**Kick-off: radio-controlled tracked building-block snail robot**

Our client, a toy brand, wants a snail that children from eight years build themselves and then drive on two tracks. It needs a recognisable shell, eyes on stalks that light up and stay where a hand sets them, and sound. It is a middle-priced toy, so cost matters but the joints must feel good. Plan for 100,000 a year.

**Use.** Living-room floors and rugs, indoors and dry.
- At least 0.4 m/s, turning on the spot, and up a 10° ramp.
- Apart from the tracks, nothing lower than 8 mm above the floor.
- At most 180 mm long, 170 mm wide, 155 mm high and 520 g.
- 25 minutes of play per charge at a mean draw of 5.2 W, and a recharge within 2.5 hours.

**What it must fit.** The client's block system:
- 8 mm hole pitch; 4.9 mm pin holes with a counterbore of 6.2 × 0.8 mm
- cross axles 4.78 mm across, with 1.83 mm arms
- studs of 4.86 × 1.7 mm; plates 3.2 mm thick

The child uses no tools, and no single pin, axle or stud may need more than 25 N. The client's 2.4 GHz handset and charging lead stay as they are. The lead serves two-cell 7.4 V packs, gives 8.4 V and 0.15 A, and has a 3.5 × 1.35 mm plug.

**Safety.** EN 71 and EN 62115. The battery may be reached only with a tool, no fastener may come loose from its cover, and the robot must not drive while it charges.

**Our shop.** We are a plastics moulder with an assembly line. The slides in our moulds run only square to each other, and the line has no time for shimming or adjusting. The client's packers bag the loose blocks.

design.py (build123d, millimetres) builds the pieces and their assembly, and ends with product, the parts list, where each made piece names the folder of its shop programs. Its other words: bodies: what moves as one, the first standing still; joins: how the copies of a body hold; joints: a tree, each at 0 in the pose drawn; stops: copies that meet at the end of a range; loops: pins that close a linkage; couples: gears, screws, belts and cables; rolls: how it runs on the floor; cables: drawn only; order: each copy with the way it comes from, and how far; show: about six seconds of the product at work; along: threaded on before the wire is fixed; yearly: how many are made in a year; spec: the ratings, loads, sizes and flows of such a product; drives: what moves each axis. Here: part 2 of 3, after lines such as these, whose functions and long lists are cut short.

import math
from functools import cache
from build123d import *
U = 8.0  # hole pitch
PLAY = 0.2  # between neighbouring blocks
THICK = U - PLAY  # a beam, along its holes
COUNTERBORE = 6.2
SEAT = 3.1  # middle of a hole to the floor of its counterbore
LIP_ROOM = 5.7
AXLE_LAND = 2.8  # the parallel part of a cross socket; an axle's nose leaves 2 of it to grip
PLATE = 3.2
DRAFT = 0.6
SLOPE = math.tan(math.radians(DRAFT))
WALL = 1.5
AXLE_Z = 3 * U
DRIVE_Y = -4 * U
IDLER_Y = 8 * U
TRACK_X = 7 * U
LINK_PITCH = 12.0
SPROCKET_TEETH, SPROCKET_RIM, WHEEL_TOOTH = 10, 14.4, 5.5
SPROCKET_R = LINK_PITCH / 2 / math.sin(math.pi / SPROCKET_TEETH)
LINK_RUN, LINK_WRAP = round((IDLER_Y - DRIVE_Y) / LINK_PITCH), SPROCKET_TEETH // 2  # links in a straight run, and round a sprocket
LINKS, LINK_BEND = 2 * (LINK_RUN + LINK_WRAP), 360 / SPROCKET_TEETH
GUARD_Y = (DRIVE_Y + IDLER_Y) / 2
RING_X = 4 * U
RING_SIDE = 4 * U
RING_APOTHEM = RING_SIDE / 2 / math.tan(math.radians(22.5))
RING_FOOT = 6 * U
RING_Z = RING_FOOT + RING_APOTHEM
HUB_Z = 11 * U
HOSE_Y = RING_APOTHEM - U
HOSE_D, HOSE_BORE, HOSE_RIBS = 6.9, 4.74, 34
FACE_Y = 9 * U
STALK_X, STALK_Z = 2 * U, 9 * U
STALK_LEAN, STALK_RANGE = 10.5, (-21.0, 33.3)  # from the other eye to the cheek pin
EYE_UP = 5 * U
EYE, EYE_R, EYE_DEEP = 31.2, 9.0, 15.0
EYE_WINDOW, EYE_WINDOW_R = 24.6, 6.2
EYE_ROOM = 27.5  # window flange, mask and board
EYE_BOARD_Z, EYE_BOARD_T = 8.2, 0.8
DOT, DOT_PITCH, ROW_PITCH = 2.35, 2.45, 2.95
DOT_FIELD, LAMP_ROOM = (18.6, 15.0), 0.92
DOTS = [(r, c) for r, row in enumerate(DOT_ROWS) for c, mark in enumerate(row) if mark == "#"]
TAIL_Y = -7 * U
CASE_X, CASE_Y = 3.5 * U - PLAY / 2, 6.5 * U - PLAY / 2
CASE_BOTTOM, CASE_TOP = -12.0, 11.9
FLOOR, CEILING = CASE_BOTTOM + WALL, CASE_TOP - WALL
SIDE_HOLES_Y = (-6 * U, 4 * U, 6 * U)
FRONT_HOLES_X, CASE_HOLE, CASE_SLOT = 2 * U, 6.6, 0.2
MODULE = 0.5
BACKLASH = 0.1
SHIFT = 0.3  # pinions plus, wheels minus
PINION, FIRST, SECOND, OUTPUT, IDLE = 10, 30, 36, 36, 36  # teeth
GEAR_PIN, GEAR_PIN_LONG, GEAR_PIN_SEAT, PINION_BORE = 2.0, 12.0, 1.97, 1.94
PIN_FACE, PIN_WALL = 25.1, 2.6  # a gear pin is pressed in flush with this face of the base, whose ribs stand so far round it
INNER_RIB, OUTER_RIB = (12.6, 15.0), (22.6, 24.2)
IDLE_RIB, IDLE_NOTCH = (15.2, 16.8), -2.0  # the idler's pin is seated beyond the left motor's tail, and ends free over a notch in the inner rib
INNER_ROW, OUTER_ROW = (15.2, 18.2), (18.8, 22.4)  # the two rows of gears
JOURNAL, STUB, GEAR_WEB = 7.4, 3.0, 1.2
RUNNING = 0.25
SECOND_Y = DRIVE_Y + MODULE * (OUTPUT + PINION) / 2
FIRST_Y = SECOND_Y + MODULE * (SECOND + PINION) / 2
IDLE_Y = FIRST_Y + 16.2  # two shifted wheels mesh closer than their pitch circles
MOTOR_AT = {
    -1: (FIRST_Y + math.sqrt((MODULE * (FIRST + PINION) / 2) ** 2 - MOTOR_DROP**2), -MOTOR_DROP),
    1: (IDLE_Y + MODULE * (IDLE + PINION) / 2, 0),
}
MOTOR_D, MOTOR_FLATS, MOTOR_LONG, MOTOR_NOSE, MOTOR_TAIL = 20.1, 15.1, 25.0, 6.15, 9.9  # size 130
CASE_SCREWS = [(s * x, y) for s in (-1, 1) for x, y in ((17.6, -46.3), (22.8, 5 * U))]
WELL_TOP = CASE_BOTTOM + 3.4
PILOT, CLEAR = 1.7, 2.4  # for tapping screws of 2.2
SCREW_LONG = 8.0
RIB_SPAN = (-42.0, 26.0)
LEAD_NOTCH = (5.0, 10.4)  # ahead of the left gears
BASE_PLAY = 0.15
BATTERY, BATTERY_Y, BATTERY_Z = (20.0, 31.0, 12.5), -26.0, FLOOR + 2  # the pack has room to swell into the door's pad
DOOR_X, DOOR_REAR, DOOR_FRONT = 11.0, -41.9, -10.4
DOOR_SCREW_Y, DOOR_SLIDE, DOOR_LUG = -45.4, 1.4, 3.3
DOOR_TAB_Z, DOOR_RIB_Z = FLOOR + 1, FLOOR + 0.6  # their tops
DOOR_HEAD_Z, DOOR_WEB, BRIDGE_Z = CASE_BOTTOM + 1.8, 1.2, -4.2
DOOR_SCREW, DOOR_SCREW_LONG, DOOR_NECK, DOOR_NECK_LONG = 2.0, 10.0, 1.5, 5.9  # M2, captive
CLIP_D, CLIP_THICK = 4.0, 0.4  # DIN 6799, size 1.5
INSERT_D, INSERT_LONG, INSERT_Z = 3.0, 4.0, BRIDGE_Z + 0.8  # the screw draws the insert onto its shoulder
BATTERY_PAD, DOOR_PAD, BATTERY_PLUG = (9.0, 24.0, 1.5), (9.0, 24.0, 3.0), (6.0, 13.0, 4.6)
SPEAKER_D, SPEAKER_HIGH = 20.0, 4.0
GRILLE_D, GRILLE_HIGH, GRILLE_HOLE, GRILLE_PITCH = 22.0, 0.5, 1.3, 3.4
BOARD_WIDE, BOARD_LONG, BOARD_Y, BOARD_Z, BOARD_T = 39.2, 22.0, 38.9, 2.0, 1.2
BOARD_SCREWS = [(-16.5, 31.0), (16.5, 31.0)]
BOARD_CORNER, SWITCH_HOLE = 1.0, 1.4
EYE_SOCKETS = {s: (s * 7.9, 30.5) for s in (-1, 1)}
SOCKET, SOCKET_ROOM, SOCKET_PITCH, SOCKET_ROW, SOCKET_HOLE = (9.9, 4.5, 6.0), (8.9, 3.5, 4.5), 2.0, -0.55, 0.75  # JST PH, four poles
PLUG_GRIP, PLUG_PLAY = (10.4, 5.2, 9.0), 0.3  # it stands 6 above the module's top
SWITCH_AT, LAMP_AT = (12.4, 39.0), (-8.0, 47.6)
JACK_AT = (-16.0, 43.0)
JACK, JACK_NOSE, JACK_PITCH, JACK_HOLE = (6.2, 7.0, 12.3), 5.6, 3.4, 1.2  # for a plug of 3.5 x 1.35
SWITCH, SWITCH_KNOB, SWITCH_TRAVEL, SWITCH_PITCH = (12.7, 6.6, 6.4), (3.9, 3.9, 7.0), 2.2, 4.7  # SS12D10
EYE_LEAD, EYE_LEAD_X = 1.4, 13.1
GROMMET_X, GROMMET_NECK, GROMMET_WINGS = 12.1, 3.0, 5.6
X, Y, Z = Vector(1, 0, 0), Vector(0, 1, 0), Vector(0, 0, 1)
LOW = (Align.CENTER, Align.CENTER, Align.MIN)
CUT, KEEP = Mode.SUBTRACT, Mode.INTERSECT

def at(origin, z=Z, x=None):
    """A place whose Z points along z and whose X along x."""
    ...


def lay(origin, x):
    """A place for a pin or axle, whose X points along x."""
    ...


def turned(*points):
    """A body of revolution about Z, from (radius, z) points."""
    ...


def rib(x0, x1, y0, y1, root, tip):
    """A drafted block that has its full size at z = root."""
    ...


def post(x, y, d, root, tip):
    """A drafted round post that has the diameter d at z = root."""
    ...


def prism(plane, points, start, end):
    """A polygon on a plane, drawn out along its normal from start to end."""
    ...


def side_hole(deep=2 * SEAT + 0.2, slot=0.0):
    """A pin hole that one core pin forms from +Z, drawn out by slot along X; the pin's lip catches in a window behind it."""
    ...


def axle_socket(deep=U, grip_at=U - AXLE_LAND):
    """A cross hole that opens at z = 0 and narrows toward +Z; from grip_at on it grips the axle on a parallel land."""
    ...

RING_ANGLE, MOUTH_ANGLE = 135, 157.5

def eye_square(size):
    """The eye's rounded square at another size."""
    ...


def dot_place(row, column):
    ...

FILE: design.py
def make_lead_grommet():
    """Comes moulded on the lead, and slides into the eye back's notch."""
    start, side = GROMMET_X + 0.03, (Align.MIN, Align.CENTER, Align.MIN)
    with BuildPart() as grommet:
        for z, long, wide, high in ((-0.63, 2.35, GROMMET_WINGS, 0.6), (-0.1, 2.35, GROMMET_NECK - 0.06, WALL + 0.05), (WALL - 0.1, 1.9, GROMMET_NECK - 0.06, 0.5), (WALL + 0.03, 1.9, GROMMET_WINGS, 1.2)):
            with Locations((start, 0, z)):
                Box(long, wide, high, align=side)
        with Locations((EYE_LEAD_X, 0)):
            Cylinder(EYE_LEAD / 2, U, mode=CUT)
    return grommet.part


def make_eye_window():
    """z = 0 lies on the mask."""
    with BuildPart() as window:
        extrude(eye_square(EYE_ROOM), amount=1.1)
        with BuildSketch(Plane.XY.offset(1)):
            RectangleRounded(EYE_WINDOW - 0.2, EYE_WINDOW - 0.2, EYE_WINDOW_R)
        extrude(amount=1.3)
        with BuildSketch():
            RectangleRounded(EYE_WINDOW - 2.6, EYE_WINDOW - 2.6, EYE_WINDOW_R - 1.2)
        extrude(amount=1.1, mode=CUT)
    return window.part


MASK_HIGH, MASK_PLATE = EYE_DEEP - WALL - 1.13 - EYE_BOARD_Z - EYE_BOARD_T, 1.45


def make_eye_mask():
    """Stands on the board, and frames the dots."""
    with BuildPart() as mask:
        extrude(eye_square(EYE_ROOM), amount=MASK_HIGH, taper=DRAFT)
        extrude(eye_square(EYE_ROOM - 2.4), amount=MASK_HIGH - MASK_PLATE, mode=CUT)
        Box(*DOT_FIELD, U, mode=CUT)
    return mask.part


def make_light_guide():
    """Rows of yellow lenses, one over each lamp, on two ties in a frame; z = 0 lies on the board."""
    top, (wide, high) = MASK_HIGH - MASK_PLATE - 0.03, DOT_FIELD
    with BuildPart() as guide:
        with BuildSketch():
            RectangleRounded(wide + 3, high + 3, 1.5)
            Rectangle(wide + 0.6, high + 0.6, mode=CUT)
        extrude(amount=top)
        with BuildSketch(Plane.XY.offset(LAMP_ROOM)):
            with GridLocations(4 * DOT_PITCH, 0, 2, 1):
                Rectangle(1.1, high + 2)
        extrude(amount=top - LAMP_ROOM)
        with BuildSketch(Plane.XY.offset(LAMP_ROOM)):
            with Locations(*[dot_place(*dot) for dot in DOTS]):
                Circle(DOT / 2)
            with Locations(*[dot_place(row, column + 0.5) for row, column in DOTS if (row, column + 1) in DOTS]):
                Rectangle(DOT_PITCH, 1.6)
        extrude(amount=1.8)
    return guide.part


def make_eye_board():
    with BuildPart() as board:
        extrude(eye_square(EYE_ROOM), amount=EYE_BOARD_T)
    return board.part


def hose_path():
    """Up from one holder, over the wheel and down into the other, about the ring's centre."""
    foot, straight, blend, crown = THICK / 2 + 0.05, 7.5, 8.0, 31.0
    side, gain = HOSE_Y - blend, crown - straight - blend
    reach = (side**2 + gain**2) / (2 * gain)
    turn = Vector(side, straight) + Vector(side, reach - gain).normalized() * blend
    with BuildLine() as path:
        for s in (1, -1):
            Line((s * HOSE_Y, foot), (s * HOSE_Y, straight))
            TangentArc((s * HOSE_Y, straight), (s * turn.X, turn.Y), tangent=Y)
        ThreePointArc(turn, (0, crown), (-turn.X, turn.Y))
    return path.wire()


def make_hose():
    """A length of corrugated hose, as it sits."""
    path, bead = hose_path(), 1.05
    with BuildPart() as hose:
        with BuildSketch(Plane(path @ 0, z_dir=path % 0)):
            Circle(HOSE_D / 2 - 0.6)
            Circle(HOSE_BORE / 2, mode=CUT)
        sweep(path=path)
        ring = turned((2.6, -bead), (HOSE_D / 2 - 0.25, -0.7), (HOSE_D / 2, -0.25), (HOSE_D / 2, 0.25), (HOSE_D / 2 - 0.25, 0.7), (2.6, bead))
        add([Plane(path @ t, x_dir=Z, z_dir=path % t) * ring for t in ((k + 0.5) / HOSE_RIBS for k in range(HOSE_RIBS))])
    return hose.part


# ================================================================ power module; z = 0 is the plane of its axles
def gear_pins(s):
    """Where the gears of one side turn on steel pins; the right side has an idler, as its motor lies further forward."""
    return [SECOND_Y, FIRST_Y] + [IDLE_Y] * (s > 0)


def seat(s, y, z, d, start, end, drop=0.0):
    """A round seat along X in the ribs of side s, opened upward by drop."""
    with BuildPart() as room:
        with BuildSketch(Plane.YZ.offset(s * start)):
            with Locations((y, z)):
                Circle(d / 2)
                if drop:
                    Rectangle(d, drop, align=(Align.CENTER, Align.MIN))
        extrude(amount=s * (end - start))
    return room.part


def pin_walls(s):
    """The stretches of one side's inner rib in which the base rises round the gear pins."""
    return [(SECOND_Y - PIN_WALL, FIRST_Y + PIN_WALL)] + [(IDLE_Y - PIN_WALL, IDLE_Y + PIN_WALL)] * (s > 0)


def gear_pin_hole(s, y):
    """One hole through both ribs of the base, with its place, whose Z looks outward."""
    r, end = GEAR_PIN_SEAT / 2, INNER_RIB[0] - 0.2 - PIN_FACE
    return at((s * PIN_FACE, y, 0), X * s), turned((0, end), (r, end), (r, -0.3), (r + 0.5, 0.2), (0, 0.2))


def gear_seats(slotted):
    """Seats for the output gears and motors, half in the case and half in the base."""
    seats = []
    for s in (1, -1):
        seats += [seat(s, DRIVE_Y, 0, STUB + RUNNING, INNER_RIB[0] + 1, INNER_RIB[1] + 1), seat(s, DRIVE_Y, 0, JOURNAL + RUNNING, OUTER_RIB[0] - 1, OUTER_RIB[1] + 1)]
        y, z = MOTOR_AT[s]
        for side, d in ((s, MOTOR_NOSE), (-s, MOTOR_TAIL)):
            seats.append(seat(side, y, z, d + 0.06, INNER_RIB[0] - 1, IDLE_RIB[0], (PIN_WALL + 1 - z) * slotted))
    return seats


def case_holes():
    """The module's pin holes, each with its place, whose Z looks outward. The rail's far pin lies in a short slot."""
    sides = [(at((s * 3 * U, y, z), X * s), side_hole(CASE_HOLE, CASE_SLOT * ((y, z) == (6 * U, U)))) for s in (1, -1) for y in SIDE_HOLES_Y for z in (0, U)]
    return sides + [(at((s * FRONT_HOLES_X, 6 * U, U), Y), side_hole(CASE_HOLE)) for s in (1, -1)]


def make_module_case():
    """A box that is open below, with the system's pin holes in its sides and front."""
    x, y, column = CASE_X - WALL, CASE_Y - WALL, 3 * U - SEAT
    motor_front = MOTOR_AT[1][0] + MOTOR_FLATS / 2
    with BuildPart() as case:
        add(rib(-CASE_X, CASE_X, -CASE_Y, CASE_Y, CASE_BOTTOM, CASE_TOP))
        chamfer(case.edges().group_by(Axis.Z)[-1] + case.edges().group_by(Axis.Z)[1], 0.5)
        add(rib(-x, x, -y, y, CASE_BOTTOM, CEILING), mode=CUT)
        for s in (1, -1):
            for start, end in [(RIB_SPAN[0], LEAD_NOTCH[0]), (LEAD_NOTCH[1], RIB_SPAN[1])] if s < 0 else [RIB_SPAN]:  # the leads cross the left rib
                add(rib(s * INNER_RIB[0], s * INNER_RIB[1], start, end, CEILING + 0.1, 0.02))
            add([rib(s * (INNER_RIB[0] - 1), s * (INNER_RIB[1] + 1), start - 0.4, end + 0.4, -0.1, PIN_WALL + 0.3) for start, end in pin_walls(s)], mode=CUT)
            add(rib(s * OUTER_RIB[0], s * OUTER_RIB[1], RIB_SPAN[0], SECOND_Y - PIN_WALL - 0.4, CEILING + 0.1, 0.02))
            add([rib(s * (PIN_FACE + 0.1), s * (x + 0.3), at_y - 0.6, at_y + 0.6, CEILING + 0.1, -1.5) for at_y in gear_pins(s)])  # these shut the pins in
            add([rib(s * (column - 0.2), s * (x + 0.3), at_y - 3.5, at_y + 3.5, CEILING + 0.1, -3.5) for at_y in SIDE_HOLES_Y])
            add(rib(s * (FRONT_HOLES_X - 3.7), s * (column + 0.5), 6 * U - SEAT - 0.2, y + 0.3, CEILING + 0.1, BOARD_Z + BOARD_T))
            add(rib(s * 5, s * 6.1, BATTERY_Y - 12, BATTERY_Y + 7, CEILING + 0.1, BATTERY_Z + BATTERY[2] + 0.02))
        add(rib(-6, 10, motor_front + 0.05, motor_front + 1.2, CEILING + 0.1, 3))
        add([post(*p, 4.6, CEILING + 0.1, WELL_TOP) for p in CASE_SCREWS])
        add([post(*p, 4.6, CEILING + 0.1, BOARD_Z + BOARD_T) for p in BOARD_SCREWS])
        add(turned((SPEAKER_D / 2 + 0.1, CEILING + 0.1), (SPEAKER_D / 2 + 1.1, CEILING + 0.1), (SPEAKER_D / 2 + 1.1, CEILING - 1), (SPEAKER_D / 2 + 0.1, CEILING - 1)))
        add(turned((0, CASE_TOP - 0.1), (GRILLE_D / 2, CASE_TOP - 0.1), (GRILLE_D / 2 - 0.2, CASE_TOP + GRILLE_HIGH), (0, CASE_TOP + GRILLE_HIGH)))
        add(gear_seats(False), mode=CUT)
        add([post(*p, PILOT + 0.1, WELL_TOP - 0.1, WELL_TOP + SCREW_LONG) for p in CASE_SCREWS], mode=CUT)
        add([post(*p, 2.6, CASE_TOP + 0.1, WELL_TOP + SCREW_LONG + 1.2) for p in CASE_SCREWS], mode=CUT)
        add([post(*p, PILOT + 0.1, BOARD_Z + BOARD_T - 0.1, CEILING + 0.3) for p in BOARD_SCREWS], mode=CUT)
        add([place * hole for place, hole in case_holes()], mode=CUT)
        for s in (1, -1):
            for at_y in SIDE_HOLES_Y:  # room for the pins' lips
                add(rib(s * (column - 1.25), s * (column + 0.23), max(at_y - 4, 0.84 - CASE_Y), min(at_y + 4, CASE_Y - 0.84), CASE_BOTTOM - 0.1, U + LIP_ROOM / 2), mode=CUT)
            add(rib(s * (FRONT_HOLES_X - 4), s * column, 6 * U - SEAT - 1.3, 6 * U - SEAT + 0.1, 0, U + LIP_ROOM / 2), mode=CUT)
            add(seat(s, DRIVE_Y, 0, COUNTERBORE, x - 0.5, CASE_X + 1), mode=CUT)
        wide, long = (size + 2 * PLUG_PLAY for size in PLUG_GRIP[:2])
        with BuildSketch(Plane.XY.offset(CEILING - 0.1)):
            with Locations(*EYE_SOCKETS.values()):
                RectangleRounded(wide, long, 0.8)
            with Locations(LAMP_AT):
                Circle(1)
            with Locations(*[p for p in GridLocations(GRILLE_PITCH, GRILLE_PITCH, 5, 5) if p.position.length < SPEAKER_D / 2 - 2]):
                Circle(GRILLE_HOLE / 2)
        extrude(amount=3, mode=CUT)
        with BuildSketch(Plane.XY.offset(CASE_TOP - 0.4)):  # the plugs' lead-in
            with Locations(*EYE_SOCKETS.values()):
                RectangleRounded(wide, long, 0.8)
        extrude(amount=0.5, taper=-45, mode=CUT)
    return case.part


def make_module_base():
    """Closes the case; it carries the gear pins, the lower halves of the other seats, and the thread of the door's screw."""
    x, y = CASE_X - WALL - BASE_PLAY, CASE_Y - WALL - BASE_PLAY
    (left_y, left_z), motor_front, tunnel = MOTOR_AT[-1], MOTOR_AT[1][0] + MOTOR_FLATS / 2, DOOR_LUG + 0.2
    idle_rear, idle_front = pin_walls(1)[-1]
    with BuildPart() as base:
        add(rib(-x, x, -y, y, FLOOR, CASE_BOTTOM))
        with BuildSketch(Plane.XY.offset(CASE_BOTTOM)):
            with Locations((0, DOOR_FRONT + BASE_PLAY)):
                Rectangle(2 * (DOOR_X + BASE_PLAY), DOOR_FRONT - DOOR_REAR + DOOR_SLIDE + 2 * BASE_PLAY, align=(Align.CENTER, Align.MAX))
                Rectangle(2 * tunnel, CASE_Y, align=(Align.CENTER, Align.MAX))
            with Locations(SWITCH_AT):
                RectangleRounded(13, 9, 2)  # room for a fingertip
            with Locations(JACK_AT):
                Circle(JACK_NOSE / 2 + 0.5)
        extrude(amount=WALL, mode=CUT)
        add(rib(-tunnel - 1.4, tunnel + 1.4, -y, DOOR_REAR - DOOR_SLIDE - BASE_PLAY, FLOOR, BRIDGE_Z + WALL))
        add(rib(-tunnel, tunnel, -y - 1, DOOR_REAR, FLOOR - 0.2, BRIDGE_Z), mode=CUT)
        add(post(0, DOOR_SCREW_Y, 2 * INSERT_D, BRIDGE_Z, INSERT_Z + INSERT_LONG))
        bore, top = INSERT_D / 2, INSERT_Z + INSERT_LONG
        add(Pos(0, DOOR_SCREW_Y) * turned((0, BRIDGE_Z - 0.1), (CLEAR / 2, BRIDGE_Z - 0.1), (CLEAR / 2, INSERT_Z), (bore, INSERT_Z), (bore, top - 0.3), (bore + 0.4, top + 0.1), (0, top + 0.1)), mode=CUT)
        add(rib(INNER_RIB[0] + 1, IDLE_RIB[1], idle_rear, idle_front, FLOOR - 0.1, PIN_WALL))
        for s in (1, -1):
            add(rib(s * INNER_RIB[0], s * INNER_RIB[1], *RIB_SPAN, FLOOR - 0.1, -0.02))
            add([rib(s * INNER_RIB[0], s * INNER_RIB[1], *span, FLOOR - 0.1, PIN_WALL) for span in pin_walls(s)])
            add(rib(s * (INNER_RIB[0] - 1.4), s * (INNER_RIB[0] + 0.5), SECOND_Y - 1.6, SECOND_Y + 1.6, FLOOR - 0.1, PIN_WALL - 0.6))  # backs this pin; the motor backs the others
            add(rib(s * OUTER_RIB[0], s * OUTER_RIB[1], RIB_SPAN[0], SECOND_Y, FLOOR - 0.1, -0.02))
            add(rib(s * OUTER_RIB[0], s * OUTER_RIB[1], SECOND_Y - PIN_WALL, gear_pins(s)[-1] + PIN_WALL, FLOOR - 0.1, PIN_WALL))
            with BuildPart():
                add([rib(s * (OUTER_RIB[0] + 0.5), s * (PIN_FACE - FLOOR * SLOPE), at_y - 2.2, at_y + 2.2, FLOOR - 0.1, PIN_WALL) for at_y in gear_pins(s)])
                add(prism(Plane.XZ, [(s * (PIN_FACE - 1.2), PIN_WALL + 0.2), (s * (PIN_FACE + 0.3), PIN_WALL - 1.3), (s * (PIN_FACE + 0.3), PIN_WALL + 0.2)], -y, y), mode=CUT)
            add([place * hole for place, hole in (gear_pin_hole(s, at_y) for at_y in gear_pins(s))], mode=CUT)
            for at_y in (BATTERY_Y - 11, BATTERY_Y + 11):  # these guide the battery and stop the door
                add(rib(s * (BATTERY[0] / 2 + 0.2), s * (INNER_RIB[0] + 0.5), at_y - 0.55, at_y + 0.55, FLOOR, -4))
            add(rib(s * 8, s * (INNER_RIB[0] + 0.5), DOOR_FRONT + BASE_PLAY, DOOR_FRONT + 1.15, FLOOR, BATTERY_Z + 3))
            add(rib(s * 5, s * 6.1, left_y - 6, left_y + 6, FLOOR - 0.1, left_z - MOTOR_FLATS / 2 - 0.02))
        add(rib(-6, 10, motor_front + 0.05, motor_front + 1.2, FLOOR - 0.1, -3))
        add(rib(INNER_RIB[0] - 1, IDLE_RIB[0], idle_rear - 0.4, idle_front + 0.4, PIN_WALL + 0.1, IDLE_NOTCH), mode=CUT)
        add(rib(INNER_RIB[0] - 1, IDLE_RIB[0], IDLE_Y - 0.4, idle_front - 0.8, PIN_WALL + 0.1, FLOOR), mode=CUT)  # cored against sink
        add(gear_seats(True), mode=CUT)
        for p in CASE_SCREWS:
            add(post(*p, 6.8, FLOOR, WELL_TOP))
            add([post(*p, 4.7, CASE_BOTTOM - 0.1, WELL_TOP - 1.4), post(*p, CLEAR, CASE_BOTTOM, 0)], mode=CUT)
    return base.part


def make_battery_door():
    """Slides forward until its two tabs lie on the base, and is held by one captive screw, whose clip runs between two cheeks."""
    lug, channel = (DOOR_SCREW_Y - 3.2, DOOR_SCREW_Y + 3.2), CLIP_D / 2 + 0.2
    with BuildPart() as door:
        with BuildSketch(Plane.XY.offset(CASE_BOTTOM)):
            with Locations((0, DOOR_FRONT)):
                Rectangle(2 * DOOR_X, DOOR_FRONT - DOOR_REAR, align=(Align.CENTER, Align.MAX))
                Rectangle(2 * DOOR_LUG, DOOR_FRONT - lug[0], align=(Align.CENTER, Align.MAX))
        extrude(amount=WALL)
        add(rib(-DOOR_LUG, DOOR_LUG, *lug, FLOOR, BRIDGE_Z))
        add(rib(-channel, channel, lug[0] - 1, lug[1] + 1, BRIDGE_Z + 0.1, DOOR_HEAD_Z + DOOR_WEB), mode=CUT)
        add([post(0, DOOR_SCREW_Y, 4.5, CASE_BOTTOM - 0.1, DOOR_HEAD_Z), post(0, DOOR_SCREW_Y, CLEAR, CASE_BOTTOM, 0)], mode=CUT)
        for s in (1, -1):
            tab = [(DOOR_FRONT - 1.5, FLOOR - 0.1), (DOOR_FRONT, FLOOR - 0.1), (DOOR_FRONT, FLOOR), (DOOR_FRONT + 1.1, FLOOR), (DOOR_FRONT + 1.1, DOOR_TAB_Z), (DOOR_FRONT - 1.5, DOOR_TAB_Z)]
            add(prism(Plane.YZ, tab, s * 3, s * 7))
        add([rib(s * 5, s * 6.1, DOOR_REAR + 2, DOOR_FRONT - 1, FLOOR - 0.1, DOOR_RIB_Z) for s in (1, -1)])
    return door.part


@cache
def involute(teeth):
    """Spur teeth of 20 degrees; the first points along X."""
    shift, angle = SHIFT if teeth == PINION else -SHIFT, math.radians(20)
    pitch = MODULE * teeth / 2
    base, root, tip = pitch * math.cos(angle), pitch + MODULE * (shift - 1.25), pitch + MODULE * (shift + 0.95)

    def flank(r):
        roll = math.acos(min(1, base / r))
        half = (MODULE * (math.pi / 2 + 2 * shift * math.tan(angle)) - BACKLASH / 2) / (2 * pitch)
        half += math.tan(angle) - angle - math.tan(roll) + roll
        return Vector(r * math.cos(half), r * math.sin(half))

    foot = max(base, root)
    ahead = [flank(r) for r in (root, foot, (foot + tip) / 2, tip)]
    behind = [Vector(p.X, -p.Y) for p in ahead]
    following = [p.rotate(Axis.Z, 360 / teeth) for p in behind]
    with BuildLine() as tooth:
        ThreePointArc(*behind[1:])
        Line(behind[3], ahead[3])
        ThreePointArc(*ahead[1:])
        Polyline(*([ahead[1], ahead[0], *following[:2]] if root < base else [ahead[1], following[1]]))
    with BuildSketch() as outline:
        make_face([edge.rotate(Axis.Z, 360 * k / teeth) for k in range(teeth) for edge in tooth.edges()])
    return outline.sketch


def spur_wheel(teeth, row, hub=4.4):
    """A webbed wheel in one of the two rows; Z is the distance from the inner row's face."""
    low, high = (x - INNER_ROW[0] for x in row)
    rim, web = MODULE * teeth / 2 - 2, GEAR_WEB
    with BuildPart() as wheel:
        extrude(Pos(0, 0, low) * involute(teeth), amount=high - low, dir=Z)
        for face, way in ((low, 1), (high, -1)):
            floor = face + way * (high - low - web) / 2
            add(turned((hub / 2, face), (rim, face), (rim, floor), (hub / 2, floor)), mode=CUT)
    return wheel.part


GEAR_LONG = OUTER_ROW[1] - INNER_ROW[0]


def make_first_gear():
    with BuildPart() as gear:
        add(spur_wheel(FIRST, OUTER_ROW))
        extrude(involute(PINION), amount=OUTER_ROW[0] - INNER_ROW[0] + 1.5)
        Cylinder(GEAR_PIN / 2 + 0.08, 3 * U, mode=CUT)
    return gear.part


def make_second_gear():
    with BuildPart() as gear:
        add(spur_wheel(SECOND, INNER_ROW, 6.6))
        extrude(involute(PINION), amount=GEAR_LONG)
        Cylinder(GEAR_PIN / 2 + 0.08, 3 * U, mode=CUT)
    return gear.part


def make_idler_gear():
    with BuildPart() as gear:
        add([spur_wheel(IDLE, OUTER_ROW), post(0, 0, 4.3, GEAR_LONG - 1, IDLE_RIB[1] - INNER_RIB[1])])
        Cylinder(GEAR_PIN / 2 + 0.08, 3 * U, mode=CUT)
    return gear.part


def make_output_gear():
    """Its journal holds the cross socket for the drive axle."""
    mouth = CASE_X - WALL - 0.35 - INNER_ROW[0]
    with BuildPart() as gear:
        add(spur_wheel(OUTPUT, OUTER_ROW, JOURNAL + 0.6))
        add([post(0, 0, JOURNAL, GEAR_LONG, mouth), post(0, 0, STUB, OUTER_ROW[0] - INNER_ROW[0], INNER_RIB[0] + 1.2 - INNER_ROW[0])])
        deep = mouth + INNER_ROW[0] - 2.5 * U
        add(at((0, 0, mouth), -Z) * axle_socket(deep, deep - AXLE_LAND), mode=CUT)
    return gear.part


def make_motor_pinion():
    with BuildPart() as gear:
        extrude(involute(PINION), amount=OUTER_ROW[1] - OUTER_ROW[0])
        add(turned((0, 0), (1.25, 0), (PINION_BORE / 2, 0.3), (PINION_BORE / 2, 3.3), (1.25, 3.6), (0, 3.6)), mode=CUT)
    return gear.part


# ================================================================ bought units
def make_motor_case():
    """Size 130; z = 0 is its front face, and its terminals stand on the flat at +Y."""
    with BuildPart() as case:
        with BuildSketch():
            Circle(MOTOR_D / 2)
            Rectangle(MOTOR_D + 1, MOTOR_FLATS, mode=KEEP)
        extrude(amount=-MOTOR_LONG)
        Cylinder(MOTOR_NOSE / 2, 1.7, align=LOW)
        with Locations((0, 0, -MOTOR_LONG - 2.3)):
            Cylinder(MOTOR_TAIL / 2, 2.3, align=LOW)
        with Locations(*[(s * 4.5, MOTOR_FLATS / 2, 2 - MOTOR_LONG) for s in (1, -1)]):
            Box(0.4, 2.2, 1.6)
        with Locations((0, 0, -MOTOR_LONG - 1.5)):
            Cylinder(1.02, 2 * MOTOR_LONG, align=LOW, mode=CUT)
    return case.part


def make_motor_shaft():
    # The end that takes the pinion has a straight knurl
    with BuildPart() as shaft:
        add(turned((0, -MOTOR_LONG - 1.45), (1, -MOTOR_LONG - 1.45), (1, 9.3), (0.8, 9.5), (0, 9.5)))
    return shaft.part


def make_gear_pin():
    with BuildPart() as pin:
        Cylinder(GEAR_PIN / 2, GEAR_PIN_LONG, align=LOW)
        chamfer(pin.edges().filter_by(GeomType.CIRCLE), 0.2)
    return pin.part


def make_screw():
    with BuildPart() as screw:
        add(turned((0, -SCREW_LONG), (0.2, -SCREW_LONG), (1.1, 1.76 - SCREW_LONG), (1.1, 0), (2.1, 0), (2.1, 1.06), (1.4, 1.83), (0, 1.83)))
    return screw.part


def make_door_screw():
    """A pan head, a neck and a short thread."""
    r, neck, long = DOOR_SCREW / 2, DOOR_NECK / 2, DOOR_SCREW_LONG
    with BuildPart() as screw:
        add(turned((0, -long), (r - 0.25, -long), (r, 0.25 - long), (r, -DOOR_NECK_LONG), (neck, -DOOR_NECK_LONG), (neck, 0), (2, 0), (2, 0.7), (1.2, 1.6), (0, 1.6)))
        for turn in (0, 90):
            with Locations(Pos(0, 0, 1.6) * Rot(0, 0, turn)):
                Box(2.1, 0.5, 2, mode=CUT)
    return screw.part


def make_screw_clip():
    with BuildPart() as clip:
        with BuildSketch():
            Circle(CLIP_D / 2)
            Circle(DOOR_NECK / 2, mode=CUT)
            Rectangle(CLIP_D, 1.28, align=(Align.MIN, Align.CENTER), mode=CUT)
        extrude(amount=CLIP_THICK)
    return clip.part


def make_insert():
    with BuildPart() as insert:
        with BuildSketch():
            Circle(INSERT_D / 2)
            Circle(DOOR_SCREW / 2, mode=CUT)
        extrude(amount=-INSERT_LONG)
    return insert.part


def make_charge_socket():
    """It hangs under the board, whose underside is at z = 0, and its nose looks through the base."""
    with BuildPart() as jack:
        Box(*JACK, align=(Align.CENTER, Align.CENTER, Align.MAX))
        with GridLocations(JACK_PITCH, 0, 2, 1):
            Cylinder(0.5, 2.4, align=LOW)
        with Locations((0, 0, CASE_BOTTOM + 0.2 - BOARD_Z)):
            Cylinder(JACK_NOSE / 2, 2, align=LOW)
            add(turned((0, 0), (2.2, 0), (1.9, 0.3), (1.9, 9), (0.65, 9), (0.65, 1.5), (0, 1.2)), mode=CUT)
    return jack.part


def make_eye_socket():
    """It stands on the board, whose top is at z = 0; a slot in one wall keys the plug."""
    with BuildPart() as socket:
        Box(*SOCKET, align=LOW)
        with Locations((0, 0, SOCKET[2] - SOCKET_ROOM[2])):
            Box(*SOCKET_ROOM, align=LOW, mode=CUT)
            Box(5, SOCKET[1], SOCKET_ROOM[2], align=(Align.CENTER, Align.MIN, Align.MIN), mode=CUT)
        with Locations((0, SOCKET_ROW, -2.6)):
            with GridLocations(SOCKET_PITCH, 0, 4, 1):
                Cylinder(0.3, 2.7, align=LOW)
    return socket.part


def make_eye_plug():
    """Comes moulded on the eye's lead, which leaves its grip toward +Y; z = 0 lies on the socket's mouth."""
    with BuildPart() as plug:
        Box(*PLUG_GRIP, align=LOW)
        fillet(plug.edges().filter_by(Axis.Z), 0.8)
        with Locations((0, 0, 0.2 - SOCKET_ROOM[2])):
            Box(*SOCKET_ROOM, align=LOW)
            Box(4.8, SOCKET[1] / 2, SOCKET_ROOM[2], align=(Align.CENTER, Align.MIN, Align.MIN))
    return plug.part


def make_battery():
    with BuildPart() as pack:
        Box(*BATTERY, align=LOW)
        fillet(pack.edges().filter_by(Axis.Y), 2)
    return pack.part


def make_battery_pad():
    """Keeps the plug off the pack."""
    with BuildPart() as pad:
        Box(*BATTERY_PAD, align=LOW)
    return pad.part


def make_door_pad():
    """Drawn free. The door squeezes it by a third, and it holds the pack up against the case's ribs."""
    with BuildPart() as pad:
        Box(*DOOR_PAD, align=LOW)
    return pad.part


def make_battery_plug():
    """The pack's plug in the socket of the module's lead; both come out of the door with the pack."""
    with BuildPart() as plug:
        Box(*BATTERY_PLUG, align=LOW)
        chamfer(plug.edges().filter_by(Axis.Y), 0.4)
    return plug.part


def make_speaker():
    """Its rim is at z = 0 and its magnet below."""
    with BuildPart() as speaker:
        add(turned((0, -SPEAKER_HIGH), (5.5, -SPEAKER_HIGH), (5.5, -2.2), (SPEAKER_D / 2, -1.6), (SPEAKER_D / 2, 0), (8.6, 0), (8.4, -0.6), (0, -0.8)))
    return speaker.part


def make_switch_body():
    """It hangs under the board, whose underside is at z = 0."""
    with BuildPart() as body:
        Box(*SWITCH, align=(Align.CENTER, Align.CENTER, Align.MAX))
        with GridLocations(SWITCH_PITCH, 0, 3, 1):
            Cylinder(0.6, 2.4, align=LOW)
        with Locations((0, 0, -SWITCH[2])):
            Box(SWITCH_KNOB[0] + SWITCH_TRAVEL + 0.1, SWITCH_KNOB[1] + 0.1, 4, mode=CUT)
            with Locations((0, 0, 2.2)):
                Box(SWITCH_KNOB[0] + SWITCH_TRAVEL + 2.1, SWITCH_KNOB[1] + 1.1, 3.1, mode=CUT)
    return body.part


def make_switch_knob():
    with BuildPart() as knob:
        with Locations((0, 0, 2.2 - SWITCH[2])):
            Box(SWITCH_KNOB[0] + 2, SWITCH_KNOB[1] + 1, 3)
            Box(*SWITCH_KNOB[:2], SWITCH_KNOB[2] + 2.2, align=(Align.CENTER, Align.CENTER, Align.MAX))
    return knob.part


def make_main_board():
    with BuildPart() as board:
        with BuildSketch():
            RectangleRounded(BOARD_WIDE, BOARD_LONG, BOARD_CORNER)
            with Locations(*[(x, y - BOARD_Y) for x, y in BOARD_SCREWS]):
                Circle(CLEAR / 2, mode=CUT)
            with Locations((SWITCH_AT[0], SWITCH_AT[1] - BOARD_Y)):
                with GridLocations(SWITCH_PITCH, 0, 3, 1):
                    Circle(SWITCH_HOLE / 2, mode=CUT)
            with Locations((JACK_AT[0], JACK_AT[1] - BOARD_Y)):
                with GridLocations(JACK_PITCH, 0, 2, 1):
                    Circle(JACK_HOLE / 2, mode=CUT)
            with Locations(*[(x, y + SOCKET_ROW - BOARD_Y) for x, y in EYE_SOCKETS.values()]):
                with GridLocations(SOCKET_PITCH, 0, 4, 1):
                    Circle(SOCKET_HOLE / 2, mode=CUT)
        extrude(amount=BOARD_T)
    return board.part

# ================================================================ building instructions
# A "press" between blocks is the friction grip of a cross axle, stud, hose or long pin's inner band, made and undone by hand
PLACES, JOINS, BODIES = {}, [], {}
CLEAR_OF = 170  # how far a block travels until it is clear of the model
SIDE = {-1: "left", 1: "right"}


class Stage:
    """A stage of the instructions: what is put on, from where, and what it snaps or is pressed onto."""

    def __init__(self, name, body=None):
        self.name, self.body, self.steps = name, body, []

    def place(self, piece, place, body=None, **joins):
        PLACES.setdefault(piece, []).append(place)
        copy = f"{piece}-{len(PLACES[piece])}"
        if body or self.body:
            BODIES.setdefault(body or self.body, []).append(copy)
        for kind, others in joins.items():
            join(kind, [copy], others)
        return copy

    def step(self, copies, way=None, travel=CLEAR_OF):
        move = {"path": [list(m) for m in way]} if isinstance(way, list) else {"from": list(way), "travel": travel} if way else {}
        self.steps.append({"put": copies, **move})

    def put(self, piece, place, way=None, travel=CLEAR_OF, body=None, **joins):
        copy = self.place(piece, place, body, **joins)
        self.step([copy], way, travel)
        return copy

    def mount(self, stage, way=None):
        self.steps.append({"group": stage.name, "steps": stage.steps})
        self.step(["@" + stage.name], way)


def join(kind, copies, others):
    JOINS.extend([copy, other, kind] for copy in copies for other in ([others] if isinstance(others, str) else others))


MODULE_AT = Pos(0, 0, AXLE_Z)
MESHES, WHEELS, MOTORS, STALK_GRIPS, STALK_STOPS = [], [], {}, {}, {}


def gear_train(module, s, base):
    """Gears and motor of one side, one at a time: each gear is lowered between the ribs and moved into mesh; its pin, and the motor's pinion, are pressed in from the side."""
    side = SIDE[s]
    stages = [("Second gear", "second gear", (SECOND_Y, 0), PINION, SECOND), ("First gear", "first gear", (FIRST_Y, 0), PINION, FIRST)]
    stages += [("Idler gear", "idler gear", (IDLE_Y, 0), IDLE, IDLE)] * (s > 0) + [("Motor pinion", "rotor", MOTOR_AT[s], PINION, PINION)]

    def seated(centre, turn=0.0, x=INNER_ROW[0]):
        return MODULE_AT * at((s * x, *centre), X * s, Y) * Rot(0, 0, turn)

    output = module.put("Output gear", seated((DRIVE_Y, 0)), Z, body=f"{side} drive")
    last, joint, centre, teeth, turn = output, f"{side} drive", (DRIVE_Y, 0), OUTPUT, 0.0
    for piece, name, next_centre, meshing, driving in stages:
        toward = math.degrees(math.atan2(s * (next_centre[1] - centre[1]), next_centre[0] - centre[0]))
        turn = toward + 180 - 180 / meshing - (turn - toward) * teeth / meshing
        body = f"{side} {name}"
        if piece == "Motor pinion":
            face = MODULE_AT * at((s * MOTOR_LONG / 2, *next_centre), X * s, -Y if s < 0 else -Z)
            MOTORS[s] = [module.place("Motor case", face), module.place("Motor shaft", face, body)]
            module.step(MOTORS[s], Z)
            gear = module.put(piece, seated(next_centre, turn, OUTER_ROW[0]), X * s, body=body, press=MOTORS[s][1])
        else:
            gear = module.put(piece, seated(next_centre, turn), [Y * 3 * MODULE, Z * CLEAR_OF], body=body)
            module.put("Gear pin", seated(next_centre, x=PIN_FACE - GEAR_PIN_LONG), X * s, press=base)
        MESHES.append({"follows": body, "drive": joint, "ratio": -teeth / meshing, "between": [gear, last]})
        last, joint, centre, teeth = gear, body, next_centre, driving
    return output


def power_module():
    module, lid, board = Stage("power module"), Stage("module top"), Stage("board and switch")
    main = board.put("Main board", MODULE_AT * Pos(0, BOARD_Y, BOARD_Z))
    switch = MODULE_AT * Pos(*SWITCH_AT, BOARD_Z)
    board.step([board.place("Power switch body", switch, solder=main), board.place("Power switch knob", switch * Pos(SWITCH_TRAVEL / 2, 0), "switch knob")], -Z)
    board.put("Charge socket", MODULE_AT * Pos(*JACK_AT, BOARD_Z), -Z, solder=main)
    sockets = {s: board.put("Eye socket", MODULE_AT * Pos(*EYE_SOCKETS[s], BOARD_Z + BOARD_T), Z, solder=main) for s in SIDE}
    case = lid.put("Module case", MODULE_AT)
    lid.put("Speaker", MODULE_AT * Pos(0, 0, CEILING), -Z, glue=case)
    lid.mount(board, -Z)
    for p in BOARD_SCREWS:
        lid.put("Screw", MODULE_AT * at((*p, BOARD_Z), -Z), -Z)
    base = module.put("Module base", MODULE_AT)
    module.put("Door insert", MODULE_AT * Pos(0, DOOR_SCREW_Y, INSERT_Z + INSERT_LONG), Z, press=base)
    outputs = {s: gear_train(module, s, base) for s in SIDE}
    pack, door = Stage("plugged battery"), Stage("padded door")
    flap = door.put("Battery door", MODULE_AT)
    door.put("Door pad", MODULE_AT * Pos(0, BATTERY_Y, FLOOR), Z, glue=flap)
    module.mount(door, [-Y * DOOR_SLIDE, -Z * CLEAR_OF])
    screw = module.put("Door screw", MODULE_AT * at((0, DOOR_SCREW_Y, DOOR_HEAD_Z), -Z), -Z)
    module.put("Door screw clip", MODULE_AT * at((0, DOOR_SCREW_Y, DOOR_HEAD_Z + DOOR_NECK_LONG - CLIP_THICK), Z, Y), -Y, snap=screw)
    battery = pack.put("Battery", MODULE_AT * Pos(0, BATTERY_Y, BATTERY_Z))
    top = MODULE_AT * Pos(0, BATTERY_Y, BATTERY_Z + BATTERY[2])
    pad = pack.put("Battery pad", top, Z, glue=battery)
    pack.put("Battery plug", top * Pos(0, 0, BATTERY_PAD[2]), Z, rests=pad)
    module.mount(pack, Z)
    module.mount(lid, Z)
    for p in CASE_SCREWS:
        module.put("Screw", MODULE_AT * at((*p, WELL_TOP - 1.4), -Z), -Z)
    return module, case, outputs, sockets


def grid(x, y, z):
    """A point in hole pitches."""
    return Vector(x, y, z) * U


def face_wall(case):
    """Chin, two panels and their uprights, with the mouth; it is pinned to the module's front."""
    face, y = Stage("face"), FACE_Y / U
    panels, uprights, blocks, pins = {}, {}, {}, {}
    uprights[-1] = face.put("Blue upright 5L", at(grid(-4, y, 8), X, Z))
    left = [face.put("Black pin", lay(grid(-3.5, y, z), X), X, snap=uprights[-1]) for z in (6, 8, 10)]
    chin = face.put("Blue curved panel", at(grid(0, y, 6), Y, X), X, snap=left[0])
    for z, pin in ((8, left[1]), (11, left[2])):
        panels[z] = face.put("Blue flat panel", at(grid(0, y, z), Y, X), X, snap=pin)
    right = [face.put("Black pin", lay(grid(3.5, y, z), X), X, snap=panel) for z, panel in ((6, chin), (8, panels[8]), (10, panels[11]))]
    uprights[1] = face.put("Blue upright 5L", at(grid(4, y, 8), X, Z), X, snap=right)
    for s in (-1, 1):
        pair = [face.put("Black pin", lay(grid(3.5 * s, y, z), X), X * s, snap=panels[11]) for z in (11, 12)]
        blocks[s] = face.put("Blue cross block 3L", at(grid(4 * s, y, 11), X, Z), X * s, snap=pair)
        pins[s] = face.put("Black pin", lay(grid(2 * s, y + 0.5, 7), Y), Y, snap=panels[8])
        STALK_GRIPS[s] = [face.put("Black pin", lay((s * STALK_X, FACE_Y + U / 2, STALK_Z), Y), Y, snap=panels[8])]
    lip = face.put("Blue beam 5L", at(grid(0, y + 1, 7), Y, X), Y, snap=pins.values())
    pin = face.put("Black pin", lay(grid(0, y + 1.5, 7), Y), Y, snap=lip)
    face.put("Yellow mouth", at(grid(0, y + 2, 7), Y, -X) * Rot(0, 0, (180 - MOUTH_ANGLE) / 2), Y, snap=pin)
    for s in (-1, 1):
        long_pin = face.put("Blue long pin", lay(grid(2 * s, y - 1.5, 4), -Y), -Y, snap=[chin, case])
        link = face.put("Blue beam 2L", at(grid(2 * s, y - 2, 4), Y, Z), -Y, press=long_pin)
        low = face.put("Black pin", lay(grid(2 * s, y - 2.5, 5), Y), -Y, snap=link)
        high = face.put("Black pin", lay(grid(4 * s, y - 0.5, 7), Y), -Y, snap=uprights[s])
        cover = Stage(f"{SIDE[s]} fairing")
        fairing = cover.put(f"{SIDE[s].title()} fairing", at(grid(4 * s, y - 1, 6), X * s, Z * s), snap=high)
        pin = cover.put("Blue axle pin", lay(grid(2.5 * s, y - 3, 6), X * s), X * -s, snap=fairing)
        cover.put("Blue cross block 2L", at(grid(2 * s, y - 3, 5), Y, Z), X * -s, press=pin, snap=low)
        face.mount(cover, -Y)
        STALK_STOPS[s] = {"cheek": face.put("Cheek pin", at(grid(4 * s, y + 0.5, 9), X, -Y), Y, press=uprights[s], snap=fairing)}
    return face, chin, blocks


def chassis_side(robot, s, case, chin):
    """The rail, and the two beams in which the front axle runs, pinned to one side of the module."""
    out, side = X * s, SIDE[s]
    pins = [robot.put("Black pin", lay(grid(3.5 * s, y, z), X), out, snap=case) for y, z in ((6, 4), (-6, 4), (-6, 3))]
    long_pins = [robot.put("Blue long pin", lay(grid(3.5 * s, y, 3), out), out, snap=case) for y in (6, 4)]
    chin_pin = robot.put("Black pin", lay(grid(3.5 * s, 8, 4), X), out, snap=chin)
    rail = robot.put("Blue side rail", at(grid(4 * s, 0, 4), X, Y), out, snap=pins)
    bracket = Stage(f"{side} front axle")
    bracket.put("Black L beam", at((4 * U * s, IDLER_Y, AXLE_Z), X, Y), snap=chin_pin, press=long_pins)
    front_axle = bracket.put("Grey stop axle 5L", lay((3.5 * U * s, IDLER_Y, AXLE_Z), out), -out, body=f"{side} idler")
    robot.mount(bracket, out)
    robot.put("Blue beam 5L", at((5 * U * s, IDLER_Y - 2 * U, AXLE_Z), X, Y), out, snap=long_pins)
    return rail, front_axle


def running_gear(robot, s, rail, front_axle, output):
    out, side = X * s, SIDE[s]
    drive_axle = robot.put("Drive axle", lay((5.25 * U * s, DRIVE_Y, AXLE_Z), out), out, body=f"{side} drive", press=output)
    for name, y, shaft, spacers in (("drive", DRIVE_Y, drive_axle, (2, 1)), ("idler", IDLER_Y, front_axle, (1,))):
        body = f"{side} {name}"
        for k in spacers:
            robot.put("Blue spacer", at((s * (TRACK_X - k * U), y, AXLE_Z), out, Y), out, body=body)
        WHEELS.append([body, robot.put("Sprocket", at((s * TRACK_X, y, AXLE_Z), out, Y), out, body=body, press=shaft)])
        robot.put("Hub cap", at((s * (TRACK_X + U), y, AXLE_Z), out, Y), out, body=body, press=shaft)
    guard = Stage(f"{side} guard")
    guard.put("Black curved panel", at((s * (TRACK_X + 2 * U), GUARD_Y, 2 * U), out, Y * s))
    for k in (-1, 1):
        guard.put("Grey stop axle 5L", lay((s * (TRACK_X + 1.5 * U), GUARD_Y + 2 * U * k, 4 * U), -out), out, press=rail)
    guard.put("Blue side deck", at((s * (TRACK_X - U), GUARD_Y, 4 * U), Z, Y), -out)
    robot.mount(guard, out)


def link_places(s):
    """The links of one track: forward along the floor, up round the idler, back, and down round the drive sprocket."""
    chord, places = SPROCKET_R * math.cos(math.pi / SPROCKET_TEETH), []
    for start, end, turn in ((DRIVE_Y, IDLER_Y, 0), (IDLER_Y, DRIVE_Y, 180)):
        places += [Pos(s * TRACK_X, start, AXLE_Z) * Rot(turn, 0, 0) * Pos(0, (k + 0.5) * LINK_PITCH, -SPROCKET_R) for k in range(LINK_RUN)]
        places += [Pos(s * TRACK_X, end, AXLE_Z) * Rot(turn + (k + 0.5) * LINK_BEND, 0, 0) * Pos(0, 0, -chord) for k in range(LINK_WRAP)]
    return places


def link_body(s, k):
    return f"{SIDE[s]} link {k % LINKS + 1}"


def track(robot, s):
    """One loop of links, each clicked onto the last, on which it then hinges."""
    links = [robot.put("Track link", place, -Plane(place).z_dir, body=link_body(s, k)) for k, place in enumerate(link_places(s))]
    JOINS.extend([link, links[k - 1], "snap"] for k, link in enumerate(links))


def tail_end(posts):
    """The curved tail, the deck before it, and the bricks that hang under it."""
    tail, tip, pins = Stage("tail"), Stage("tail tip"), {}
    panel = tail.put("Blue curved panel", at((0, TAIL_Y + 2 * U, 5 * U), Z, -X))
    pair = [tail.put("Black pin", lay((2 * U * s, TAIL_Y, 3.5 * U), Z), -Z, snap=panel) for s in (-1, 1)]
    beam = tail.put("Blue beam 7L", Pos(0, TAIL_Y, 3 * U), -Z, snap=pair)
    stud = {k: tail.put("Stud pin", lay((k * U, TAIL_Y, 2.5 * U), Z), -Z, snap=beam) for k in (-3, -1, 1, 3)}

    def hanging(x, plates, turn=0):
        return at((x, TAIL_Y, 2.5 * U - plates * PLATE), -Z, X) * Rot(0, 0, turn)

    plate = tip.put("Plate 1x3", hanging(0, 0), press=[stud[-1], stud[1]])
    small = tip.put("Plate 1x1", hanging(0, 1), -Z, press=plate)
    tip.put("Round tile", hanging(0, 2), -Z, press=small)
    for s in (-1, 1):
        tip.put("Curved slope", hanging(2 * U * s, 0, 90 - 90 * s), -Z, press=[plate, stud[3 * s]])
    tail.mount(tip, -Z)
    for s in (-1, 1):
        pins[s] = [tail.put("Black pin", lay((3.5 * U * s, TAIL_Y + 2 * U, 5 * U), X), X * s, snap=panel)]
    floor = Stage("deck")
    deck = floor.put("Blue flat panel", Pos(0, TAIL_Y + 4 * U, 5 * U))
    for s in (-1, 1):
        pins[s].append(floor.put("Black pin", lay((3.5 * U * s, TAIL_Y + 3 * U, 5 * U), X), X * s, snap=deck))
    tail.mount(floor, Y)
    for s in (-1, 1):
        tail.put("Blue cross block 3L", at((4 * U * s, TAIL_Y + 2 * U, 5 * U), X, Y), X * s, snap=pins[s], press=posts[s])
    return tail, deck


def ring_side(e, k):
    """Middle, outward normal and rising direction of side k of the shell's front (e = 1) or rear half; 0 is the lowest."""
    turn = math.radians(45 * k)
    out, along = Vector(0, e * math.sin(turn), -math.cos(turn)), Vector(0, e * math.cos(turn), math.sin(turn))
    return Z * RING_Z + out * RING_APOTHEM, out, along


def ring_corner(s, e, k):
    """The connector at the upper end of side k, with its closed face outward."""
    middle, _, along = ring_side(e, k)
    return at(middle + along * RING_SIDE / 2 + X * s * RING_X, X * s, ring_side(e, k + 1)[2] if s == e else -along)


def ring_axles(stage, e, k, way, corners):
    middle, _, along = ring_side(e, k)
    return {s: stage.put("Ring axle", at(middle + X * s * RING_X, X, along), along * way, press=corners[s]) for s in (-1, 1)}


def ring_panel(stage, e, k, way):
    middle, out, along = ring_side(e, k)
    stage.put("Shell panel", at(middle, out, X), along * way)


def half_shell(e, deck):
    """Three panels on half of both rings, tied by two bars."""
    name = "front" if e > 0 else "rear"
    half, y, low, high = Stage(f"{name} half shell"), e * RING_APOTHEM, RING_Z - 2 * U, RING_Z + 2 * U
    brackets, lower, upper, feet = {}, {}, {}, {}
    spacer = half.put("Blue spacer", at((0, y, low), X))
    middle = half.put("Blue long pin", lay((-U / 2, y, low), X), -X, press=spacer)
    for s in (-1, 1):
        side = Stage(f"{name} {SIDE[s]} upright")
        upright = side.put("Blue upright 5L", at((3 * U * s, y, RING_Z), X, Z))
        pin = side.put("Blue long pin", lay((3.5 * U * s, y, low), X * -s), X * s, press=upright)
        side.put("White sleeve", Pos(1.5 * U * s, y, low), X * -s, snap=[pin, middle])
        lower[s] = side.put("White ring connector", ring_corner(s, e, 1), X * s, snap=pin)
        pair = [side.put("Black pin", lay((3 * U * s, y - e * U / 2, RING_Z + k * U), Y), Y * -e, snap=upright) for k in (-1, 1)]
        brackets[s] = side.put("Black bracket 3L", at((3 * U * s, e * HOSE_Y, RING_Z), Y, Z), Y * -e, snap=pair)
        half.mount(side, X * s)
    axles = ring_axles(half, e, 2, 1, lower)
    ring_panel(half, e, 2, 1)
    bar = f"{name} tie bar"
    joiner = half.put("White joiner", Pos(0, y, high), Z, body=bar)
    for s in (-1, 1):
        upper[s] = half.put("Blue ring connector", ring_corner(s, e, 2), Z, press=axles[s])
        half.put("White spacer", at((2 * U * s, y, high), X), Z, body=bar)
        half.put("Grey stop axle 4L", lay(((4.5 * U + PLAY / 2) * s, y, high), X * -s), X * s, body=bar, press=joiner)
    axles = ring_axles(half, e, 3, 1, upper)
    ring_panel(half, e, 3, 1)
    tops = {s: half.put("Blue ring connector", ring_corner(s, e, 3), ring_side(e, 3)[2], press=axles[s]) for s in (-1, 1)}
    axles = ring_axles(half, e, 1, -1, lower)
    ring_panel(half, e, 1, -1)
    for s in (-1, 1):
        down = -ring_side(e, 1)[2]
        if e > 0:
            feet[s] = half.put("White ring connector", ring_corner(s, e, 0), down, press=axles[s])
            continue
        foot = Stage(f"{SIDE[s]} shell foot")
        feet[s] = foot.put("White ring connector", ring_corner(s, e, 0), press=axles[s])
        pin = foot.put("Blue long pin", lay((3.5 * U * s, -2 * U, RING_FOOT), X * -s), X * -s, snap=feet[s])
        foot.put("Blue spacer", at((3 * U * s, -2 * U, RING_FOOT), X), X * -s, press=pin)
        foot.put("Blue pin with hole", at((2 * U * s, -2 * U, RING_FOOT), X, -Z), X * -s, snap=[pin, deck])
        half.mount(foot, down)
    return half, feet, tops, brackets


def hub_stand(risers):
    """The frame that carries the hub's axles, on the shell's foot beam."""
    stand, shafts = Stage("hub stand"), {}
    foot = stand.put("Blue foot beam", at((0, 0, RING_FOOT), Y, X))
    pair = [stand.put("Blue long pin", lay((3 * U * s, 0, RING_FOOT + U / 2), -Z), Z, press=foot, snap=risers[s]) for s in (-1, 1)]
    beam = stand.put("Blue beam 9L", Pos(0, 0, RING_FOOT + U), Z, snap=pair)
    pair = [stand.put("Black pin", lay((U * s, 0, RING_FOOT + 1.5 * U), Z), Z, snap=beam) for s in (-1, 1)]
    stand.put("Blue hub frame", at((0, 0, HUB_Z), -Y, X), Z, snap=pair)
    joiner = stand.put("White joiner", Pos(0, 0, HUB_Z), Y, body="hub")
    for s in (-1, 1):
        shafts[s] = stand.put("Red axle 7L", lay((4 * U * s, 0, HUB_Z), X), X * s, body="hub", press=joiner)
    return stand, shafts


def snail_shell(deck, risers):
    shell = Stage("shell")
    rear, feet, tops, rear_brackets = half_shell(-1, deck)
    shell.mount(rear)
    low, high = ring_axles(shell, -1, 0, -1, feet), ring_axles(shell, -1, 4, 1, tops)
    stand, shafts = hub_stand(risers)
    shell.mount(stand, Y)
    ring_panel(shell, -1, 4, 1)
    front, feet, tops, front_brackets = half_shell(1, deck)
    shell.mount(front, Y)
    for s in (-1, 1):
        join("press", [feet[s]], low[s])
        join("press", [tops[s]], high[s])
        out, coil = X * s, Stage(f"{SIDE[s]} hose")
        hose = coil.put("Hose", at((s * RING_X, 0, RING_Z), X, Y))
        for e, bracket in ((-1, rear_brackets[s]), (1, front_brackets[s])):
            pin = coil.put("Hose pin", lay((s * RING_X, e * HOSE_Y, RING_Z + U / 2), -Z), -Z, press=hose)
            coil.put("White pin with hole", at((s * RING_X, e * HOSE_Y, RING_Z), Z, -out), -Z, snap=[pin, bracket])
        shell.mount(coil, out)
        shell.put("White sleeve", Pos(3.5 * U * s, 0, HUB_Z), out, body="hub")
        wheel = shell.put("Green wheel", at((5 * U * s, 0, HUB_Z), out, Y), out, body="hub", press=shafts[s])
        pair = [shell.put("Black axle pin", lay((5.5 * U * s, k * U, HUB_Z), -out), out, body="hub", snap=wheel) for k in (-1, 1)]
        shell.put("Large gear", at((6 * U * s, 0, HUB_Z), out, Y), out, body="hub", press=[shafts[s], *pair])
        shell.put("Small gear", at((7 * U * s, 0, HUB_Z), out, Y), out, body="hub", press=shafts[s])
    return shell


def stalk_frame(s):
    """Z runs up the stalk from its pivot, and Y forward."""
    return Pos(s * STALK_X, FACE_Y + U, STALK_Z) * Rot(0, s * STALK_LEAN, 0)


def eye_frame(s):
    return stalk_frame(s) * at((0, (U + PLAY) / 2, EYE_UP), Y, -X)


def eye_stalk(s):
    name, frame, lens = f"{SIDE[s]} stalk", stalk_frame(s), eye_frame(s)
    stalk, eye, out = Stage(name, name), Stage(f"{SIDE[s]} eye", name), Plane(frame).x_dir * s

    def across(x, z):
        return frame * at((s * x, 0, z), X, Z)

    def shaft(x, z, way=1):
        return frame * lay((s * x, 0, z), X * s * way)

    root = stalk.put("White cross block 2L", frame * at((0, 0, 0), Y, Z))
    STALK_GRIPS[s].append(root)
    axles = [stalk.put("Red axle 2L", shaft(0, U), out, press=root)]
    inner = stalk.put("White short link", across(-0.75 * U, U), -out, press=axles)
    axles.append(stalk.put("Red axle 2L", shaft(0, 2 * U), out, press=inner))
    links = [stalk.put("White long link", across(x, 2 * U), out, press=axles[1]) for x in (-U / 4, U / 4)]
    outer = stalk.put("White short link", across(0.75 * U, U), out, press=axles)
    pin = stalk.put("Black long axle pin", shaft(U / 2, EYE_UP + U), out, press=links)
    mounts = [stalk.put("Black axle block", frame * at((-s * U, 0, EYE_UP), Y, Z), -out, press=pin), stalk.put("Blue bracket 3L", across(U, EYE_UP), out, snap=pin)]
    stalk.put("Tan stop axle 3L", shaft(1.5 * U, EYE_UP - U, -1), out, press=mounts[0])
    pair = [stalk.put("Grey pin", frame * lay((k * s * U, U / 2, EYE_UP), Y), Y, snap=mount) for k, mount in zip((-1, 1), mounts)]
    housing, top = eye.put("Eye housing", lens), EYE_BOARD_Z + EYE_BOARD_T
    for piece, z in (("Eye window", top + MASK_HIGH), ("Eye mask", top), ("Light guide", top), ("Eye board", EYE_BOARD_Z)):
        eye.put(piece, lens * Pos(0, 0, z), -Y)
    back, inward = Stage(f"{SIDE[s]} eye back", name), lens * Rot(0, 0, 90 - 90 * s)
    back.put("Eye back", inward, weld=housing, snap=pair)  # welded by ultrasound, on a bead that is not drawn
    back.put("Lead grommet", inward, -out)
    eye.mount(back, -Y)
    stalk.mount(eye, Y)
    STALK_STOPS[s].update(link=outer, eye=housing)
    return stalk


def build():
    robot, posts, risers = Stage("robot"), {}, {}
    module, case, outputs, sockets = power_module()
    robot.mount(module)
    face, chin, blocks = face_wall(case)
    robot.mount(face, Y)
    for s in SIDE:  # while the module's top is open; the eyes lie ahead of the face on their leads until the stalks go on
        robot.put("Eye plug", MODULE_AT * Pos(*EYE_SOCKETS[s], BOARD_Z + BOARD_T + SOCKET[2]), Z, press=sockets[s])
    for s in (-1, 1):
        rail, front_axle = chassis_side(robot, s, case, chin)
        running_gear(robot, s, rail, front_axle, outputs[s])
        track(robot, s)
        posts[s] = robot.put("Red axle 2L", lay((4 * U * s, TAIL_Y + 4 * U, 4.5 * U), Z), Z, press=rail)
        pair = [robot.put("Black pin", lay(grid(4 * s, k, 4.5), Z), Z, snap=rail) for k in (-1, 1)]
        risers[s] = robot.put("Blue T beam", at(grid(4 * s, 0, 5), Z, X * -s), Z, snap=pair)
    tail, deck = tail_end(posts)
    robot.mount(tail, Z)
    robot.mount(snail_shell(deck, risers), Z)
    robot.put("Shell panel", at((0, FACE_Y - U, HUB_Z + 2 * U), Z, X), Z)
    for s in (-1, 1):
        robot.put("White spacer", at((s * RING_X, FACE_Y - 2 * U, HUB_Z + 2 * U), Y), Z)
        arch = robot.put("Green arch", at((s * RING_X, 0, HUB_Z), X * s, Y * s), X * s)
        robot.put("Grey axle 4L", lay((s * RING_X, FACE_Y - 1.5 * U, HUB_Z + 2 * U), Y), Y, press=[arch, blocks[s]])
        robot.mount(eye_stalk(s), Y)
    return robot.steps


ORDER = build()

BLUE, WHITE, BLACK = "#2379b5 plastic", "#f1f1f2 plastic", "#1d1d1f plastic"
GREY, SLATE, DARK, RED = "#a9a9ab plastic", "#77777a plastic", "#3c3c3e plastic", "#d9262c plastic"
YELLOW, TAN = "#f2e52c plastic", "#c9b978 plastic"
GREEN, DEEP_GREEN = "#00dca0 clear plastic", "#2bbf98 translucent plastic"
ABS, ACETAL, NYLON = "ABS", "acetal (POM)", "PA6"
MADE = {
    "Module case": ("module_case", ABS, DARK),
    "Module base": ("module_base", ABS, DARK),
    "Battery door": ("battery_door", ABS, DARK),
    "First gear": ("first_gear", ACETAL, WHITE),
    "Second gear": ("second_gear", NYLON, WHITE),
    "Idler gear": ("idler_gear", NYLON, WHITE),
    "Output gear": ("output_gear", ACETAL, WHITE),
    "Motor pinion": ("motor_pinion", ACETAL, WHITE),
    "Main board": ("main_board", "FR4", "green plastic"),
    "Black pin": ("pin", ACETAL, BLACK),
    "Grey pin": ("pin", ACETAL, GREY),
    "Blue long pin": ("long_pin", ACETAL, BLUE),
    "Blue axle pin": ("axle_pin", ACETAL, BLUE),
    "Black axle pin": ("axle_pin", ACETAL, BLACK),
    "Black long axle pin": ("long_axle_pin", ACETAL, BLACK),
    "Stud pin": ("stud_pin", ACETAL, BLUE),
    "Hose pin": ("hose_pin", ACETAL, GREY),
    "Cheek pin": ("cheek_pin", ACETAL, BLUE),
    "Blue pin with hole": ("pin_with_hole", ACETAL, BLUE),
    "White pin with hole": ("pin_with_hole", ACETAL, WHITE),
    "Red axle 2L": ("axle_2", ACETAL, RED),
    "Ring axle": ("axle_3", ACETAL, GREY),
    "Grey axle 4L": ("axle_4", ACETAL, GREY),
    "Red axle 7L": ("axle_7", ACETAL, RED),
    "Drive axle": ("drive_axle", ACETAL, DARK),
    "Tan stop axle 3L": ("stop_axle_3", ACETAL, TAN),
    "Grey stop axle 4L": ("stop_axle_4", ACETAL, GREY),
    "Grey stop axle 5L": ("stop_axle_5", ACETAL, GREY),
    "Blue beam 2L": ("beam_2", ABS, BLUE),
    "Blue beam 5L": ("beam_5", ABS, BLUE),
    "Blue beam 7L": ("beam_7", ABS, BLUE),
    "Blue beam 9L": ("beam_9", ABS, BLUE),
    "Black bracket 3L": ("bracket_3", ABS, BLACK),
    "Blue bracket 3L": ("bracket_3", ABS, BLUE),
    "Blue upright 5L": ("upright_5", ABS, BLUE),
    "Blue foot beam": ("foot_beam", ABS, BLUE),
    "Blue cross block 2L": ("cross_block_2", ABS, BLUE),
    "White cross block 2L": ("cross_block_2", ABS, WHITE),
    "Blue cross block 3L": ("cross_block_3", ABS, BLUE),
    "Black axle block": ("axle_block", ABS, BLACK),
    "White short link": ("short_link", ABS, WHITE),
    "White long link": ("long_link", ABS, WHITE),
    "Black L beam": ("l_beam", ABS, BLACK),
    "Blue T beam": ("t_beam", ABS, BLUE),
    "Blue side rail": ("side_rail", ABS, BLUE),
    "Blue hub frame": ("hub_frame", ABS, BLUE),
    "Blue spacer": ("spacer", ABS, BLUE),
    "White spacer": ("spacer", ABS, WHITE),
    "White sleeve": ("sleeve", ABS, WHITE),
    "White joiner": ("joiner", ABS, WHITE),
    "Blue ring connector": ("ring_connector", ABS, BLUE),
    "White ring connector": ("ring_connector", ABS, WHITE),
    "Yellow mouth": ("mouth", ABS, YELLOW),
    "Blue flat panel": ("flat_panel", ABS, BLUE),
    "Blue side deck": ("side_deck", ABS, BLUE),
    "Blue curved panel": ("curved_panel", ABS, BLUE),
    "Black curved panel": ("curved_panel", ABS, BLACK),
    "Left fairing": ("left_fairing", ABS, BLUE),
    "Right fairing": ("right_fairing", ABS, BLUE),
    "Shell panel": ("shell_panel", ABS, WHITE),
    "Green arch": ("arch", "PC", GREEN),
    "Green wheel": ("shell_wheel", "PC", DEEP_GREEN),
    "Large gear": ("large_gear", ACETAL, GREY),
    "Small gear": ("small_gear", ACETAL, GREY),
    "Sprocket": ("sprocket", ABS, SLATE),
    "Hub cap": ("hub_cap", ABS, BLUE),
    "Track link": ("track_link", ACETAL, BLACK),
